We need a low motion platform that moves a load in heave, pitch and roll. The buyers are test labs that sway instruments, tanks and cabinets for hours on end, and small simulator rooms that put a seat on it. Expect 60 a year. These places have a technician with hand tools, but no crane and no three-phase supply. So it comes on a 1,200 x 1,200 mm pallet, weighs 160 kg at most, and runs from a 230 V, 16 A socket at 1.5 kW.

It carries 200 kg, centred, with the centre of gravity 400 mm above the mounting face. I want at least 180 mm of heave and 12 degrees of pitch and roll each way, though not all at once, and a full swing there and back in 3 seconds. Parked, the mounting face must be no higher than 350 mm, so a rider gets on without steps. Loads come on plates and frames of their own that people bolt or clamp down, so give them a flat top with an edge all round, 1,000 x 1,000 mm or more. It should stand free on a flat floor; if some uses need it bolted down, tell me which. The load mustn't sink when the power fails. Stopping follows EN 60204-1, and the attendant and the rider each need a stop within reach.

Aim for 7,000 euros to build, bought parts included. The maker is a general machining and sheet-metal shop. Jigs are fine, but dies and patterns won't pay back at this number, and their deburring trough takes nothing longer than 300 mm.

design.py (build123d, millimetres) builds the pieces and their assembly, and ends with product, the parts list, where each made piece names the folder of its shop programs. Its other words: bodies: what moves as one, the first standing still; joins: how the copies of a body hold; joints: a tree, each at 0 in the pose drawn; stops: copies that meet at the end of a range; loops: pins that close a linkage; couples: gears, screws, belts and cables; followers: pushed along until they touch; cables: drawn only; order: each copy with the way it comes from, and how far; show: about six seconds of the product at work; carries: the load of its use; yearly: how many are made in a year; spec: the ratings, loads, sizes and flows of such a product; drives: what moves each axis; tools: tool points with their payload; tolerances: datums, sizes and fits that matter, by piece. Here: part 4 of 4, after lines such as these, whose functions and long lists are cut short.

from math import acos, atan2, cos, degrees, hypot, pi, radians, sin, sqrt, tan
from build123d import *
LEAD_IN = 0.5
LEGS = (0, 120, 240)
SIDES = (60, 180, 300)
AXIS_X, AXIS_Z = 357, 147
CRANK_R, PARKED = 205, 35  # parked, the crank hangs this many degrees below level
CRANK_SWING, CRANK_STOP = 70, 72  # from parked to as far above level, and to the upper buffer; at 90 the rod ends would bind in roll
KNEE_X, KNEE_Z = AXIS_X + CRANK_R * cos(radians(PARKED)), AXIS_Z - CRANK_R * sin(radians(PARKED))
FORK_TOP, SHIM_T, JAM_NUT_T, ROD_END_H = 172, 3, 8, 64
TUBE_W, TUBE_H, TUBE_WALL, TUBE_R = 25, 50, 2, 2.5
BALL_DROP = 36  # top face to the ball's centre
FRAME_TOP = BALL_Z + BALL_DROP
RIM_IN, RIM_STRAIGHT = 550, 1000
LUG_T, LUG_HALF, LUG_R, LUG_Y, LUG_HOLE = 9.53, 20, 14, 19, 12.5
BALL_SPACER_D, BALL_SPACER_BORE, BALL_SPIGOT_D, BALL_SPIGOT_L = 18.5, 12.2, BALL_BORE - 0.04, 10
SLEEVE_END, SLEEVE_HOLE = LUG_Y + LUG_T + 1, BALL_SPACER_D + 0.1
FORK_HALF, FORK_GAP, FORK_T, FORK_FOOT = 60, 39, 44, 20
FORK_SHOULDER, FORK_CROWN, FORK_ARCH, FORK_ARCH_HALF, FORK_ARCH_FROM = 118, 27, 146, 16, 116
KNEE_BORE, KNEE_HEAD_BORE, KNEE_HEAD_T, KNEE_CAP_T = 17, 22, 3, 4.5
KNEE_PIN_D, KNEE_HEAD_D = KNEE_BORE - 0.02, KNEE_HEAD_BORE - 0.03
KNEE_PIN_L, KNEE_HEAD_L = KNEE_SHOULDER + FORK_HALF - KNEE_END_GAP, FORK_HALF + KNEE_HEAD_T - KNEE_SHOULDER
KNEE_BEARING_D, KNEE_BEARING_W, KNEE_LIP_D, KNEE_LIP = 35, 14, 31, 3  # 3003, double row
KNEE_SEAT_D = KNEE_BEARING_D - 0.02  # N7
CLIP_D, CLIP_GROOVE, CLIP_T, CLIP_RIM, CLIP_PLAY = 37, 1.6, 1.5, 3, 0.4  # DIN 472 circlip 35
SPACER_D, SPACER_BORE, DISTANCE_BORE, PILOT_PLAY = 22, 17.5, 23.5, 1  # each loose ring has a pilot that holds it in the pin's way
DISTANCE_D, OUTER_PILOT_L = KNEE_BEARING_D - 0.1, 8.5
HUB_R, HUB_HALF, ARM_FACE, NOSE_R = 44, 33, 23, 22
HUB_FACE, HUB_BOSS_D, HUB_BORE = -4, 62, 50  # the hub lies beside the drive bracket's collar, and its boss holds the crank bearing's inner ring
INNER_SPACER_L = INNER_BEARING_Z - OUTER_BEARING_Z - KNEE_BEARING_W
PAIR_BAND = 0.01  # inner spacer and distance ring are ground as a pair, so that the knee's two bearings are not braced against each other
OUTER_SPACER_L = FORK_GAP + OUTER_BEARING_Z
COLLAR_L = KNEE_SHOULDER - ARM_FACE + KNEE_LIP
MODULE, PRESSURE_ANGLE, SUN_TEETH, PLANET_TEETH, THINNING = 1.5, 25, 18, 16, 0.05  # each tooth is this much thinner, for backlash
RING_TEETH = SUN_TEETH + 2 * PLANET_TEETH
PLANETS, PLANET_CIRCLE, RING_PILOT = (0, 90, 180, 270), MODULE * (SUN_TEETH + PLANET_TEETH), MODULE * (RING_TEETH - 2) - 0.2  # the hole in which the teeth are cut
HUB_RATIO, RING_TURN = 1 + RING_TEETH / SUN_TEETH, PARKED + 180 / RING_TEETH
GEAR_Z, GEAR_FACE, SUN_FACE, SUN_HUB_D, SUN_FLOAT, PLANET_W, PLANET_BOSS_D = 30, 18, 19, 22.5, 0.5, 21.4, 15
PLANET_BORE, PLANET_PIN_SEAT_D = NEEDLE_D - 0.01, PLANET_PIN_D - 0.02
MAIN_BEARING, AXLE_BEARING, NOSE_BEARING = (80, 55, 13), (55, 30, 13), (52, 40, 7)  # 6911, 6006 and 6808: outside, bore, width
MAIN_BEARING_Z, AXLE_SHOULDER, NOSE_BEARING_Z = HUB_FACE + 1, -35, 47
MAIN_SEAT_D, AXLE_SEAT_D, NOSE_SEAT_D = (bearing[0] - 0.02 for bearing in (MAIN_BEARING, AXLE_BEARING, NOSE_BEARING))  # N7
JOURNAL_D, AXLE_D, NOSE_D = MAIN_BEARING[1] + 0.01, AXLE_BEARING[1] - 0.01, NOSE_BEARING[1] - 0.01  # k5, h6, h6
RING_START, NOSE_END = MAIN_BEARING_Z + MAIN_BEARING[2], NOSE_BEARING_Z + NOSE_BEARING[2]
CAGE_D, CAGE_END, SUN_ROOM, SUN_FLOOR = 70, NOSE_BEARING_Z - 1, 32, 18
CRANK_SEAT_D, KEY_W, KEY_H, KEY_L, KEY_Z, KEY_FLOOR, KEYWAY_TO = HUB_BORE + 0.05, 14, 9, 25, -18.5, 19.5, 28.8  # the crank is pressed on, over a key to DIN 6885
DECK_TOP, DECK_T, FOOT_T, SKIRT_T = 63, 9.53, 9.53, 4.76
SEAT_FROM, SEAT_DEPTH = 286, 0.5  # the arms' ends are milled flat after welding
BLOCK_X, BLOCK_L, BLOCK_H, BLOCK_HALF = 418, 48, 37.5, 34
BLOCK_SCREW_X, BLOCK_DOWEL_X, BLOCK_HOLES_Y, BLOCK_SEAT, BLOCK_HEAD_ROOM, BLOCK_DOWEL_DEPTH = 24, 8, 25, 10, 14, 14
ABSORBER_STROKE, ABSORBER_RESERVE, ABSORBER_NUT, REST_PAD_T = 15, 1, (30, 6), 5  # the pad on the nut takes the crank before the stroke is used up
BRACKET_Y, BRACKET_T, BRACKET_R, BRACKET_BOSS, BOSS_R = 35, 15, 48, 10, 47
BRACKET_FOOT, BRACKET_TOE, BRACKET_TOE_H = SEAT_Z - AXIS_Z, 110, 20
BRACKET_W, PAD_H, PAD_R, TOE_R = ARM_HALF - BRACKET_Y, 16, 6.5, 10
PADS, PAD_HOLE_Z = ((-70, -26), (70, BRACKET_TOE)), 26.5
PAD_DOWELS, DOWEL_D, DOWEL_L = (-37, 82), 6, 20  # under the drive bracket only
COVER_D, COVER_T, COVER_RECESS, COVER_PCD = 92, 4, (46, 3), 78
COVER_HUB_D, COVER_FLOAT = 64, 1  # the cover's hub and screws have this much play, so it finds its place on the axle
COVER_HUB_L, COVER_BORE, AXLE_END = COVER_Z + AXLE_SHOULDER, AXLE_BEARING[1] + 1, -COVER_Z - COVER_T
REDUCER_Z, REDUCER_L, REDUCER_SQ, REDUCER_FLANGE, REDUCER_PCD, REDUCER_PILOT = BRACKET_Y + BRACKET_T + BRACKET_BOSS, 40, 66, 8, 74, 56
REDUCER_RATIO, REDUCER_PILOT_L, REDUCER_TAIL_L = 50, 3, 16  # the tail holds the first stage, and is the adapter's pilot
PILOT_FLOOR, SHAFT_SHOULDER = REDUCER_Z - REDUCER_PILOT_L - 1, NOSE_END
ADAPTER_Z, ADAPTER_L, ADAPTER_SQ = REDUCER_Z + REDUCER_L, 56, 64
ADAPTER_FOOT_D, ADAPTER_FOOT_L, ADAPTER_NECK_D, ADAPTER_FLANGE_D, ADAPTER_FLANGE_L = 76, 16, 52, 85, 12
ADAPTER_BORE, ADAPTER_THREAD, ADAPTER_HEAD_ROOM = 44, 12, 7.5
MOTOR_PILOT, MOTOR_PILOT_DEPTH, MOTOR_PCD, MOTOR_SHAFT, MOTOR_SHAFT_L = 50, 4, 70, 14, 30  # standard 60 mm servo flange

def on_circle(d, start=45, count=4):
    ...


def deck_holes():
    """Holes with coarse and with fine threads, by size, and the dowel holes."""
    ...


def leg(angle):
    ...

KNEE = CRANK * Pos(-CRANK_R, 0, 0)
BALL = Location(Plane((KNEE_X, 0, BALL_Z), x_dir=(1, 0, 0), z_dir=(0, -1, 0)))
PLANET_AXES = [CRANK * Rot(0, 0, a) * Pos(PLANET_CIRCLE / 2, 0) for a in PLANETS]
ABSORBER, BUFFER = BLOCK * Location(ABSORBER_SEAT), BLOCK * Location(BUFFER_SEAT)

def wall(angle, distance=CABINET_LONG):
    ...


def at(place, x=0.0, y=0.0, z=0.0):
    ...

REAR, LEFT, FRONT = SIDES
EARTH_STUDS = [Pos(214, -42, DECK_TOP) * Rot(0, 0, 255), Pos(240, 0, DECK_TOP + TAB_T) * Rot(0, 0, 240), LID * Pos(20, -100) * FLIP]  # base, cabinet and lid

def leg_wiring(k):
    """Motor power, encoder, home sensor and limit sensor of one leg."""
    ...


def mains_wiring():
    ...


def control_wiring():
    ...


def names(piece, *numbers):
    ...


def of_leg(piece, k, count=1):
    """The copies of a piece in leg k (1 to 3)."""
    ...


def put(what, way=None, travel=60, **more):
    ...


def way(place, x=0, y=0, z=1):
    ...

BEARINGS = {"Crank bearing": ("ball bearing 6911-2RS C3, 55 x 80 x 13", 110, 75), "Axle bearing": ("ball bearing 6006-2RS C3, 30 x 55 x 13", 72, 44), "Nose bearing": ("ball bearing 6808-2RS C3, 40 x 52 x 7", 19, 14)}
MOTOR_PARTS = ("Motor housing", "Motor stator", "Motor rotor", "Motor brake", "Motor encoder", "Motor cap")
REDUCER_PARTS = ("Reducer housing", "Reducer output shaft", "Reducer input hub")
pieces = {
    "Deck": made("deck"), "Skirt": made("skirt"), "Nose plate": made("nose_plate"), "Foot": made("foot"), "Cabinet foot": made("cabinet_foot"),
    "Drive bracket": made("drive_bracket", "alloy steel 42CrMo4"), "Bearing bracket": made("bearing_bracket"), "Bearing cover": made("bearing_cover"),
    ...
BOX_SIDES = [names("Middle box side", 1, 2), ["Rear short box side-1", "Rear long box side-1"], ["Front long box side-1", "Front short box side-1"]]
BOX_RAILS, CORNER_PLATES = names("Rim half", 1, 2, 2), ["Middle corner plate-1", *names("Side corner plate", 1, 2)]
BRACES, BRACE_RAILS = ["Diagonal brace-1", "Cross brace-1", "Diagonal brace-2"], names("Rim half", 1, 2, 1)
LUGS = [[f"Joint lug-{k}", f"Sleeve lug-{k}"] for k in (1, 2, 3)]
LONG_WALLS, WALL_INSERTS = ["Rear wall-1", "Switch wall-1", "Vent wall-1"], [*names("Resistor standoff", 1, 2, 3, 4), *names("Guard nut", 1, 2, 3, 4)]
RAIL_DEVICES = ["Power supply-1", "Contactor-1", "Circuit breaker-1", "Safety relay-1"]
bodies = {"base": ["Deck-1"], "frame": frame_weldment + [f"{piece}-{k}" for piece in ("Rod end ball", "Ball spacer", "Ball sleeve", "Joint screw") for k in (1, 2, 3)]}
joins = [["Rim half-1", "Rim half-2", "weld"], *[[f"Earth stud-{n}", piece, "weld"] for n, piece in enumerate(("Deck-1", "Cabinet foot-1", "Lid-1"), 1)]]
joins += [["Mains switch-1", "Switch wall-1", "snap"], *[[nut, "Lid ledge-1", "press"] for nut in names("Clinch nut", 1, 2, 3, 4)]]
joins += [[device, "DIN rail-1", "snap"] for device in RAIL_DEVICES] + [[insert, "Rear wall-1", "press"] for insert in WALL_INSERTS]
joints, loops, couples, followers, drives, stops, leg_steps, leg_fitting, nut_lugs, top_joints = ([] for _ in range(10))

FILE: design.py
for k, (angle, letter) in enumerate(zip(LEGS, "ABC"), 1):
    one = lambda piece: f"{piece}-{k}"
    before = (k + 1) % 3 + 1  # the side that lies clockwise of this leg
    crank, fork, sun, rotor, plunger = (f"{body} {letter}" for body in ("crank", "link", "sun", "rotor", "plunger"))
    out, side, up, square = way(leg(angle), 1, 0, 0), way(leg(angle), 0, 1, 0), Vector(0, 0, 1), way(leg(angle) * ABSORBER)
    head = side if k == 2 else -side  # the side of the top joint's screw head
    inner_rings, outer_rings = of_leg("Knee bearing inner ring", k, 2), of_leg("Knee bearing outer ring", k, 2)
    main_bearing, axle_bearing, nose_bearing = ([one(f"{bearing} outer ring"), one(f"{bearing} inner ring")] for bearing in BEARINGS)
    planets = {f"planet {letter}{n}": [gear, *of_leg("Needle bearing", 4 * (k - 1) + n, 2)] for n, gear in enumerate(of_leg("Planet gear", k, 4), 1)}
    pins, dowel_pins = of_leg("Planet pin", k, 4), of_leg("Dowel", k, 2) + of_leg("Dowel", k + 3, 2)
    bodies[crank] = [*map(one, ("Crank", "Distance ring", "Circlip", "Planet carrier", "Key")), *pins, *outer_rings, main_bearing[1], axle_bearing[1], nose_bearing[1]]
    bodies[fork] = [*map(one, ("Fork", "Knee pin", "Knee cap", "Knee screw, thread lock", "Inner spacer", "Outer spacer", "Dust collar", "Link stud, thread lock", "Link shim", "Jam nut", "Rod end")), *inner_rings]
    bodies.update({**planets, sun: [one("Sun gear"), one("Reducer output shaft")], rotor: [one("Motor rotor"), one("Reducer input hub"), one("Clamp screw")], plunger: [one("Absorber plunger")]})

    welds = [("Deck-1", one("Skirt")), (one("Nose plate"), one("Skirt")), (one("Nose plate"), f"Skirt-{before}"), (one("Foot"), one("Skirt")), (one("Foot"), f"Skirt-{before}"),
             (one("Box end"), one("Triangle side")), (one("Box end"), f"Triangle side-{before}"), (BRACES[k - 1], one("Triangle side")), (BRACES[k - 1], BRACE_RAILS[k - 1]),
             *[(tube, other) for tube in BOX_SIDES[k - 1] for other in (one("Box end"), BOX_RAILS[k - 1])],
             *[(CORNER_PLATES[k - 1], other) for other in (one("Box end"), BOX_RAILS[k - 1], *BOX_SIDES[k - 1], *LUGS[k - 1])], (one("Joint nut"), one("Joint lug")),
             (one("Corner wall"), LONG_WALLS[k - 1]), (one("Corner wall"), LONG_WALLS[before - 1]), (one("Cabinet foot"), one("Corner wall")), ("Lid ledge-1", LONG_WALLS[k - 1])]
    presses = [(one("Crank"), one("Planet carrier")), (main_bearing[1], one("Planet carrier")), (axle_bearing[0], one("Bearing cover")), *[(r, one("Crank")) for r in outer_rings],
               (main_bearing[0], one("Drive bracket")), (nose_bearing[0], one("Drive bracket")), *[(needle, gear) for gear, *needles in planets.values() for needle in needles],
               *[(pin, one("Planet carrier")) for pin in pins], *[(d, "Deck-1") for d in (*dowel_pins, one("Cable bush"))]]
    joins += [[*pair, "weld"] for pair in welds] + [[*pair, "press"] for pair in presses] + [[one("Rest pad"), one("Absorber nut"), "glue"]]
    joins += [[one("Ball spacer"), one("Rod end ball"), "glue"], [one("Circlip"), one("Crank"), "snap"], [one("Reducer input hub"), one("Motor rotor"), "clamp"]]

    axis, ball = list(at(leg(angle), AXIS_X, 0, AXIS_Z)), list(at(leg(angle) * BALL))
    # Knees and top joints have no range of their own: the linkage keeps a knee within 80 degrees, and a rod end within its 15 degrees of tilt
    joints += [{"name": crank, "type": "hinge", "on": "base", "moves": crank, "at": axis, "axis": list(-side), "range": [0, CRANK_SWING]},
               {"name": f"knee {letter}", "type": "hinge", "on": crank, "moves": fork, "at": list(at(leg(angle) * KNEE)), "axis": list(-side)},
               *[{"name": planet, "type": "hinge", "on": crank, "moves": planet, "at": list(at(leg(angle) * place, z=GEAR_Z)), "axis": list(-side)} for planet, place in zip(planets, PLANET_AXES)],
               *[{"name": shaft, "type": "hinge", "on": "base", "moves": shaft, "at": axis, "axis": list(-side)} for shaft in (sun, rotor)],
               {"name": plunger, "type": "slide", "on": "base", "moves": plunger, "at": list(at(leg(angle) * ABSORBER)), "axis": list(square), "range": [-ABSORBER_RESERVE, ABSORBER_STROKE - ABSORBER_RESERVE]}]
    followers.append({"joint": plunger, "between": [one("Absorber plunger"), one("Crank")], "toward": 1})
    if k == 1:
        joints.append({"name": "top joint A", "type": "ball", "on": fork, "moves": "frame", "at": ball, "axis": list(side)})
    else:
        loops.append({"between": [fork, "frame"], "type": "ball", "at": ball, "axis": list(side)})
    couples += [*[{"follows": planet, "drive": crank, "ratio": -RING_TEETH / PLANET_TEETH, "between": [gear, one("Drive bracket")], "planet": True} for planet, (gear, *_) in planets.items()],
                {"follows": sun, "drive": crank, "ratio": HUB_RATIO, "between": [one("Sun gear"), of_leg("Planet gear", k, 4)[0]], "planet": True},
                {"follows": rotor, "drive": sun, "ratio": REDUCER_RATIO, "between": [one("Reducer input hub"), one("Reducer output shaft")], "unit": True}]
    # Rated: 1.27 N m x 50 x 0.94 x 3.78 x 0.97 is 219, up to 95 degrees/s. Peak: the drive's torque limit. Speed: just under the motor's top speed.
    # Each of the four meshes carries 1090 N rated: with 1.5 for sharing and face load, sun and planets see 1080 MPa, and 1280 at peak; the hardened ring 620 and 730.
    drives.append({"joint": crank, "by": [one("Motor stator"), one("Motor rotor")], "rated": 215, "peak": 300, "speed": 180, "brake": True})
    # The crank's last 7 degrees down are the shock absorber's stroke, and are run only slowly. A run-on at full speed brings 60 J with the weight: about 5 kN there, and 1 g on the rider.
    # Upward, the limit sensor switches 1 degree past the range, and the buffer stands 1 further. It takes a leg's 25 J in 11.5 mm, with 4.2 kN, which is 265 N m.
    stops += [{"joint": crank, "at": 0, "between": [one("Crank"), one("Rest pad")]}, {"joint": crank, "at": CRANK_STOP, "between": [one("Crank"), one("Buffer")]}]

    radial = [way(leg(angle) * place, 1, 0, 0) for place in PLANET_AXES]
    seat_screws = of_leg("Seat screw", k, 6)
    leg_steps += [
        *[{"group": planet, "steps": [put(gear), put(needles[0], side, 20), put(needles[1], -side, 20)]} for planet, (gear, *needles) in planets.items()],
        {"group": f"crank set {letter}", "steps": [
            put(one("Crank")), put([outer_rings[0], inner_rings[0]], -side), put(one("Distance ring"), -side), put(one("Inner spacer"), -side), put([outer_rings[1], inner_rings[1]], -side, 30), put(one("Circlip"), -side, 20)]},
        # The crank is pressed on until it meets the bearing, with 50 kN at most; the cage's end takes the force.
        {"group": f"shaft {letter}", "steps": [
            put(one("Planet carrier")), *[put(f"@{planet}", outward, 40) for planet, outward in zip(planets, radial)], put(pins, side, 45),
            put(main_bearing, -side, 70), put(one("Key"), radial[0], 20), put(f"@crank set {letter}", -side, 85)]},
        {"group": f"cover {letter}", "steps": [put(one("Bearing cover")), put(axle_bearing, side, 20)]},
        {"group": f"rod end {letter}", "steps": [put([one("Rod end"), one("Rod end ball")]), put(one("Ball spacer"), -head, 20)]},
        {"group": f"leg {letter}", "steps": [
            # The housing is warmed to 80 C, so that its bearings slide in. A setting plug in the sun's place holds the planets in time while they enter the ring; the gear is then packed with grease.
            put(one("Drive bracket")), put(one("Limit sensor"), side, 60), put(f"Sensor nut-{2 * k}", -side, 45), put(nose_bearing, -side, 65), put(f"@shaft {letter}", -side, 65), put(one("Sun gear"), side, 50),
            # The clamp screw comes in the reducer's hub, and is only tightened at its step
            put([*map(one, REDUCER_PARTS)], side, 60), put(of_leg("Reducer screw", k, 4), side, 60), put(one("Motor adapter"), side, 60),
            put(of_leg("Adapter screw", k, 4), side, 70), put([*map(one, MOTOR_PARTS)], side, 40), put(of_leg("Motor screw", k, 4), side, 130), put(one("Clamp screw"), up, 45),
            put(one("Outer spacer"), -side, 20), put(one("Dust collar"), side, 20), put(one("Fork"), out, 80), put(one("Knee pin"), side, 125), put(one("Knee cap"), -side, 15), put(one("Knee screw, thread lock"), -side, 25),
            # Nut and rod end are each tightened to 90 N m. The shim is picked so that the eye then lies along the knee pin: 0.05 mm turns it by 9 degrees, and the torque takes up the rest.
            put(one("Link stud, thread lock"), up, 30), put(one("Link shim"), up, 45), put(one("Jam nut"), up, 45), put(f"@rod end {letter}", up, 35)]}]
    leg_fitting += [put([*of_leg("Deck gland", k, 2), one("Cable bush"), *dowel_pins], up, 20), put(one("Home sensor"), up, 30), put(f"Sensor nut-{2 * k - 1}", up, 50),
                    put(one("Stop block"), up, 50), put(of_leg("Block screw", k, 2), up, 50), put(one("Buffer"), -out, 15),
                    put([one("Shock absorber"), one("Absorber plunger")], square, 90), put(one("Absorber nut"), square, 30), put(one("Rest pad"), square, 30),
                    put(f"@leg {letter}", up, 150), put(seat_screws[:3], up, 160),
                    put(one("Bearing bracket"), -side, 60), put(f"@cover {letter}", -side, 40), put(seat_screws[3:], up, 160), put(of_leg("Cover screw", k, 4), -side, 20)]
    # The joint screw is tightened to 70 N m, which gives 31 to 41 kN: at most 610 MPa on the bushes' hardened shoulders, and 110 under the spacer's flange.
    top_joints += [put(one("Ball sleeve"), head, 100), put(one("Joint screw"), head, 145)]
    # The nut is welded to the loose lug, on a pin that centres it in the drilled hole. A screw covers its thread while the frame is welded and coated.
    nut_lugs.append({"group": f"nut lug {letter}", "steps": [put(one("Joint lug")), put(one("Joint nut"), -head, 20)]})

UPWARD, DOWNWARD = (0, 0, 1), (0, 0, -1)
front_of = lambda angle: way(wall(angle))
earthing = lambda n, *parts: [put(f"Earth {part}-{n}", way(EARTH_STUDS[n - 1]), 20) for part in parts]
under_the_wall = [[0, 0, 20], [-80, 0, 0], [0, 0, 200]]
# Base, frame, shell and lid are coated once their last stud is welded, with fits, threads and studs masked, and before anything is fitted to them.
# The plate is wired on the bench, and the wall's leads are plugged in through the open top. The in-line plugs take their crimped contacts once the cables are through the glands.
order = [
    {"group": "base weldment", "steps": [put("Deck-1"), *[put(f"Skirt-{k}", DOWNWARD) for k in (1, 2, 3)], put(names("Nose plate", 1, 2, 3), DOWNWARD), put(names("Foot", 1, 2, 3), DOWNWARD), *earthing(1, "stud")]},
    *nut_lugs,
    {"group": "frame weldment", "steps": [
        put(CORNER_PLATES[0]), put("Box end-1", DOWNWARD), put(names("Triangle side", 1, 3), DOWNWARD), put(names("Box end", 2, 3), DOWNWARD), put("Triangle side-2", DOWNWARD),
        put(CORNER_PLATES[1:], DOWNWARD), *[put(f"@nut lug {letter}", DOWNWARD) for letter in "ABC"], put(names("Sleeve lug", 1, 2, 3), DOWNWARD), put(sum(BOX_SIDES, []), DOWNWARD), put(BRACES, DOWNWARD),
        put("Rim half-1", DOWNWARD), put("Rim half-2", DOWNWARD)]},
    {"group": "rear wall", "steps": [put("Rear wall-1"), put(WALL_INSERTS, -front_of(REAR), 20)]},
    {"group": "cabinet shell", "steps": [
        put("Lid ledge-1"), put(names("Clinch nut", 1, 2, 3, 4), DOWNWARD, 10), *[put(piece, front_of(a)) for piece, a in zip(("@rear wall", *LONG_WALLS[1:]), SIDES)], *[put(f"Corner wall-{k}", way(leg(a), 1, 0, 0), 110) for k, a in enumerate(LEGS, 1)],
        put(names("Cabinet foot", 1, 2, 3), DOWNWARD), *[put(f"{piece}-2", path=under_the_wall) for piece in ("Earth stud", "Earth lug", "Earth nut")],
        put("Rating plate-1", front_of(LEFT)), put(names("Plate rivet", 1, 2, 3, 4), front_of(LEFT), 10),
        *[put([f"Push button-{n}", f"Button lens-{n}"], front_of(LEFT)) for n in (1, 2, 3, 4)], put("Remote stop socket-1", front_of(LEFT)), put(names("Button nut", 1, 2, 3, 4, 5), -front_of(LEFT), 30),
        put(["Emergency stop button-1", "Host socket-1", "Mains switch-1", "Mains inlet-1"], front_of(LEFT)), put(names("Ring nut", 1, 2), -front_of(LEFT), 36),
        put(names("Panel screw", 5, 6), front_of(LEFT), 20), put(names("Panel nut", 5, 6), -front_of(LEFT), 30),
        *[step for k, a in enumerate(SIDES, 1) for step in (put(f"Cable gland-{k}", front_of(a), 20), put(f"Gland nut-{k}", -front_of(a), 12))],
        put("Fan filter-1", front_of(FRONT), 20), put("Fan-1", -front_of(FRONT), 30), put(names("Fan screw", 1, 2, 3, 4), -front_of(FRONT), 35),
        put(names("Resistor gland", 1, 2), front_of(REAR), 20), put(names("Resistor gland nut", 1, 2), -front_of(REAR), 12), put("Braking resistor-1", front_of(REAR), 20), put(names("Resistor screw", 1, 2, 3, 4), front_of(REAR), 45),
        put("Resistor guard-1", front_of(REAR), 70), put(names("Guard screw", 1, 2, 3, 4), front_of(REAR), 70)]},
    {"group": "lid", "steps": [put("Lid-1"), *earthing(3, "stud", "lug", "nut"), put(names("Handle", 1, 2), UPWARD, 20), put(names("Panel screw", 1, 2, 3, 4), UPWARD, 20), put(names("Panel nut", 1, 2, 3, 4), DOWNWARD, 20)]},
    {"group": "fitted plate", "steps": [
        put("Mounting plate-1"), put([*names("Servo drive", 1, 2, 3), "DIN rail-1", "Mains filter-1", "Earth terminal-1"], UPWARD), put(names("Drive screw", *range(1, 7)) + names("Unit screw", *range(1, 7)), UPWARD, 140),
        put(RAIL_DEVICES, UPWARD), put(names("Board standoff", 1, 2, 3, 4), UPWARD), put("Controller board-1", UPWARD), put(names("Board screw", 1, 2, 3, 4), UPWARD)]},
    *leg_steps,
    put("@base weldment"), *earthing(1, "lug", "nut"), *leg_fitting,
    put(names("Plate spacer", 1, 2, 3), UPWARD), put("@fitted plate", UPWARD, 200), put(names("Plate screw", 1, 2, 3), UPWARD),
    put("@cabinet shell", UPWARD, 220), put(names("Cabinet screw", 1, 2, 3), UPWARD, 220), put(names("Motor plug", 1, 2, 3) + names("Encoder plug", 1, 2, 3), UPWARD, 150),
    put("@lid", UPWARD), put(names("Lid screw", 1, 2, 3, 4), UPWARD, 20),
    # A fixture holds the links upright. The frame comes down on its rests 6 mm aside, where every lug clears its ball and spacer by 2.5 or more, and is then slid home.
    put("@frame weldment", path=[list(way(leg(LEGS[1]), 0, -6, 0)), [0, 0, 100]]), *top_joints,
]


def fits(seat, *features, lengths=()):
    """seat: a point on the face where the piece seats; features: a point on a round face, its fit and, if it has one, its position's zone, the first being the second datum;
    lengths: a point on a plane face, and how far that may lie off."""
    rounds = [{"at": list(point), "size": size, "ra": 1.6, **({"position": zone[0]} if zone else {})} for point, size, *zone in features]
    return {"general": "ISO 2768-mK", "datums": [list(seat), list(features[0][0])], "features": rounds + [{"at": list(point), "place": band} for point, band in lengths]}


def faced_ring(bore, d, length, band=0.05):
    """A ring of the knee, faced or ground to length."""
    r = (bore + d) / 4
    return fits((r, 0, 0), ((bore / 2, 0, length / 2), "H11"), lengths=[((r, 0, length), band)])


def bush_fits(*more):
    return fits((BALL_SPACER_D / 2 - 0.5, 0, 0), ((BALL_SPIGOT_D / 2, 0, BALL_SPIGOT_L / 2), "js7"), *more)


main_z, nose_z, axle_z = MAIN_BEARING_Z + MAIN_BEARING[2] / 2, NOSE_BEARING_Z + NOSE_BEARING[2] / 2, AXLE_SHOULDER - AXLE_BEARING[2] / 2
tolerances = {
    "Crank": fits((-CRANK_R / 2, 30, -HUB_HALF), ((0, HUB_BORE / 2, KEY_Z), "H7"), ((-CRANK_R, KNEE_SEAT_D / 2, 0), "JS7"),
                  lengths=[((-CRANK_R, (KNEE_LIP_D + KNEE_SEAT_D) / 4, ARM_FACE - KNEE_LIP), 0.1), ((-CRANK_R, (CLIP_D + KNEE_SEAT_D) / 4, CLIP_RIM + CLIP_GROOVE - HUB_HALF), 0.1)]),
    "Planet carrier": fits((HUB_BOSS_D / 2 - 1, 0, RING_START), ((JOURNAL_D / 2, 0, main_z), "js5"), ((0, CRANK_SEAT_D / 2, KEY_Z), "js6", 0.02), ((AXLE_D / 2, 0, axle_z), "js6", 0.02), ((NOSE_D / 2, 0, nose_z), "js6", 0.02),
                           *[((x, y, CAGE_END - 2), "H7", 0.03) for x, y in on_circle(PLANET_CIRCLE, 0)]),
    "Planet gear": fits((PLANET_BOSS_D / 2 - LEAD_IN, 0, -PLANET_W / 2), ((PLANET_BORE / 2, 0, 0), "JS6")),
    "Drive bracket": fits((0, BRACKET_FOOT, BRACKET_T / 2), ((0, MAIN_SEAT_D / 2, main_z - BRACKET_Y), "JS7", 0.1), ((0, NOSE_SEAT_D / 2, nose_z - BRACKET_Y), "JS7", 0.02),
                          ((0, REDUCER_PILOT / 2, PILOT_FLOOR + 2 - BRACKET_Y), "H7", 0.05), *[((-x, BRACKET_FOOT + PAD_H / 2, PAD_HOLE_Z), "H8", 0.1) for x in PAD_DOWELS]),
    "Stop block": fits((BLOCK_L - 4, 0, 0), *[((BLOCK_DOWEL_X, BLOCK_DOWEL_DEPTH / 2, z), "H8", 0.1) for z in (-BLOCK_HOLES_Y, BLOCK_HOLES_Y)]),
    "Bearing bracket": fits((0, BRACKET_FOOT, BRACKET_T / 2), ((0, (COVER_HUB_D + COVER_FLOAT) / 2, BRACKET_T / 2), "H11", 0.2)),
    "Bearing cover": fits((COVER_D / 2 - 2, 0, 0), ((AXLE_SEAT_D / 2, 0, -COVER_HUB_L / 2), "JS7")),
    "Deck": fits((AXIS_X, 0, DECK_T - SEAT_DEPTH), *[((x, y, DECK_T / 2), "H7", 0.1) for x, y in deck_holes()[2]]),
    "Motor adapter": fits((ADAPTER_BORE / 2 + 2, 0, 0), ((ADAPTER_BORE / 2, 0, ADAPTER_FOOT_L / 2), "H7"), ((MOTOR_PILOT / 2, 0, ADAPTER_L - MOTOR_PILOT_DEPTH / 2), "H7", 0.03)),
    "Fork": fits((FORK_CROWN / 2, FORK_TOP, 0), ((10 - FORK_HALF, KNEE_BORE / 2, 0), "H7"), ((FORK_HALF - 10, KNEE_HEAD_BORE / 2, 0), "H7", 0.03)),
    "Knee pin": fits((KNEE_BORE / 2 + 1, 0, 0), ((KNEE_PIN_D / 2, 0, FORK_HALF), "js6"), ((KNEE_HEAD_D / 2, 0, -KNEE_HEAD_L / 2), "js6", 0.02)),
    "Inner spacer": faced_ring(SPACER_BORE, SPACER_D, INNER_SPACER_L, PAIR_BAND), "Distance ring": faced_ring(DISTANCE_BORE, DISTANCE_D, INNER_SPACER_L, PAIR_BAND),
    "Outer spacer": faced_ring(SPACER_BORE, SPACER_D, OUTER_SPACER_L), "Dust collar": faced_ring(SPACER_BORE, SPACER_D, COLLAR_L),
    "Ball spacer": bush_fits(), "Ball sleeve": bush_fits(((BALL_SPACER_D / 2, 0, -BALL_SPIGOT_L), "h7")),
    "Sleeve lug": fits((0, LUG_R, 0), ((SLEEVE_HOLE / 2, 0, LUG_T / 2), "H9")),
}


def pose(a, b, c, seconds):
    return {"move": {"crank A": a, "crank B": b, "crank C": c}, "seconds": seconds}


PAYLOAD, PAYLOAD_RISE = 200, 400
FULL_TILT = 18  # the centre of gravity then leans toward the low corner plate, which takes half of the weight and asks 207 N m of its drive
LOW_PLATE_LOAD = round(PAYLOAD * 9.81 * (1 + 2 * (PAYLOAD_RISE + BALL_DROP) * tan(radians(FULL_TILT)) / KNEE_X) / len(LEGS))
product = {
    "name": "Three-DOF crank motion simulator platform",
    "yearly": 60,
    "pieces": pieces, "bodies": bodies, "joins": joins, "joints": joints, "loops": loops, "couples": couples, "followers": followers, "drives": drives, "stops": stops,
    # The tool point is the middle of the rim, in the plane of the three corner plates, to which the payload is bolted or clamped. The height of its centre of gravity is in the plates' loads.
    "tools": [{"on": "Rim half-1", "at": [0, 0, FRAME_TOP], "payload_kg": PAYLOAD}],
    # It stands free on its three feet, in sway tests too: with the payload at full tilt, the common centre of gravity stays over 300 mm inside them. Where people climb on, or it runs at full speed, the site anchors its feet.
    "carries": [{"on": CORNER_PLATES, "newtons": PAYLOAD * 9.81}],
    "cables": [*leg_wiring(0), *leg_wiring(1), *leg_wiring(2), *mains_wiring(), *control_wiring()],
    "order": order,
    "tolerances": tolerances,
    "show": [pose(35, 35, 35, 0.7), pose(68, 8, 8, 0.7), pose(8, 66, 66, 1.1), pose(35, 68, 8, 1), pose(35, 8, 68, 1.1), pose(70, 70, 70, 1.1), pose(0, 0, 0, 1.2)],
    "spec": {"size": [2 * (RIM_IN + TUBE_W), 2 * (RIM_IN + TUBE_W), round(FRAME_TOP)], "grams": 144000, "volts": 230, "watts": 1500, "hot": {"Braking resistor-1": 155},
             "loads": [{"on": plate, "newtons": LOW_PLATE_LOAD, "way": list(DOWNWARD)} for plate in CORNER_PLATES]},
}
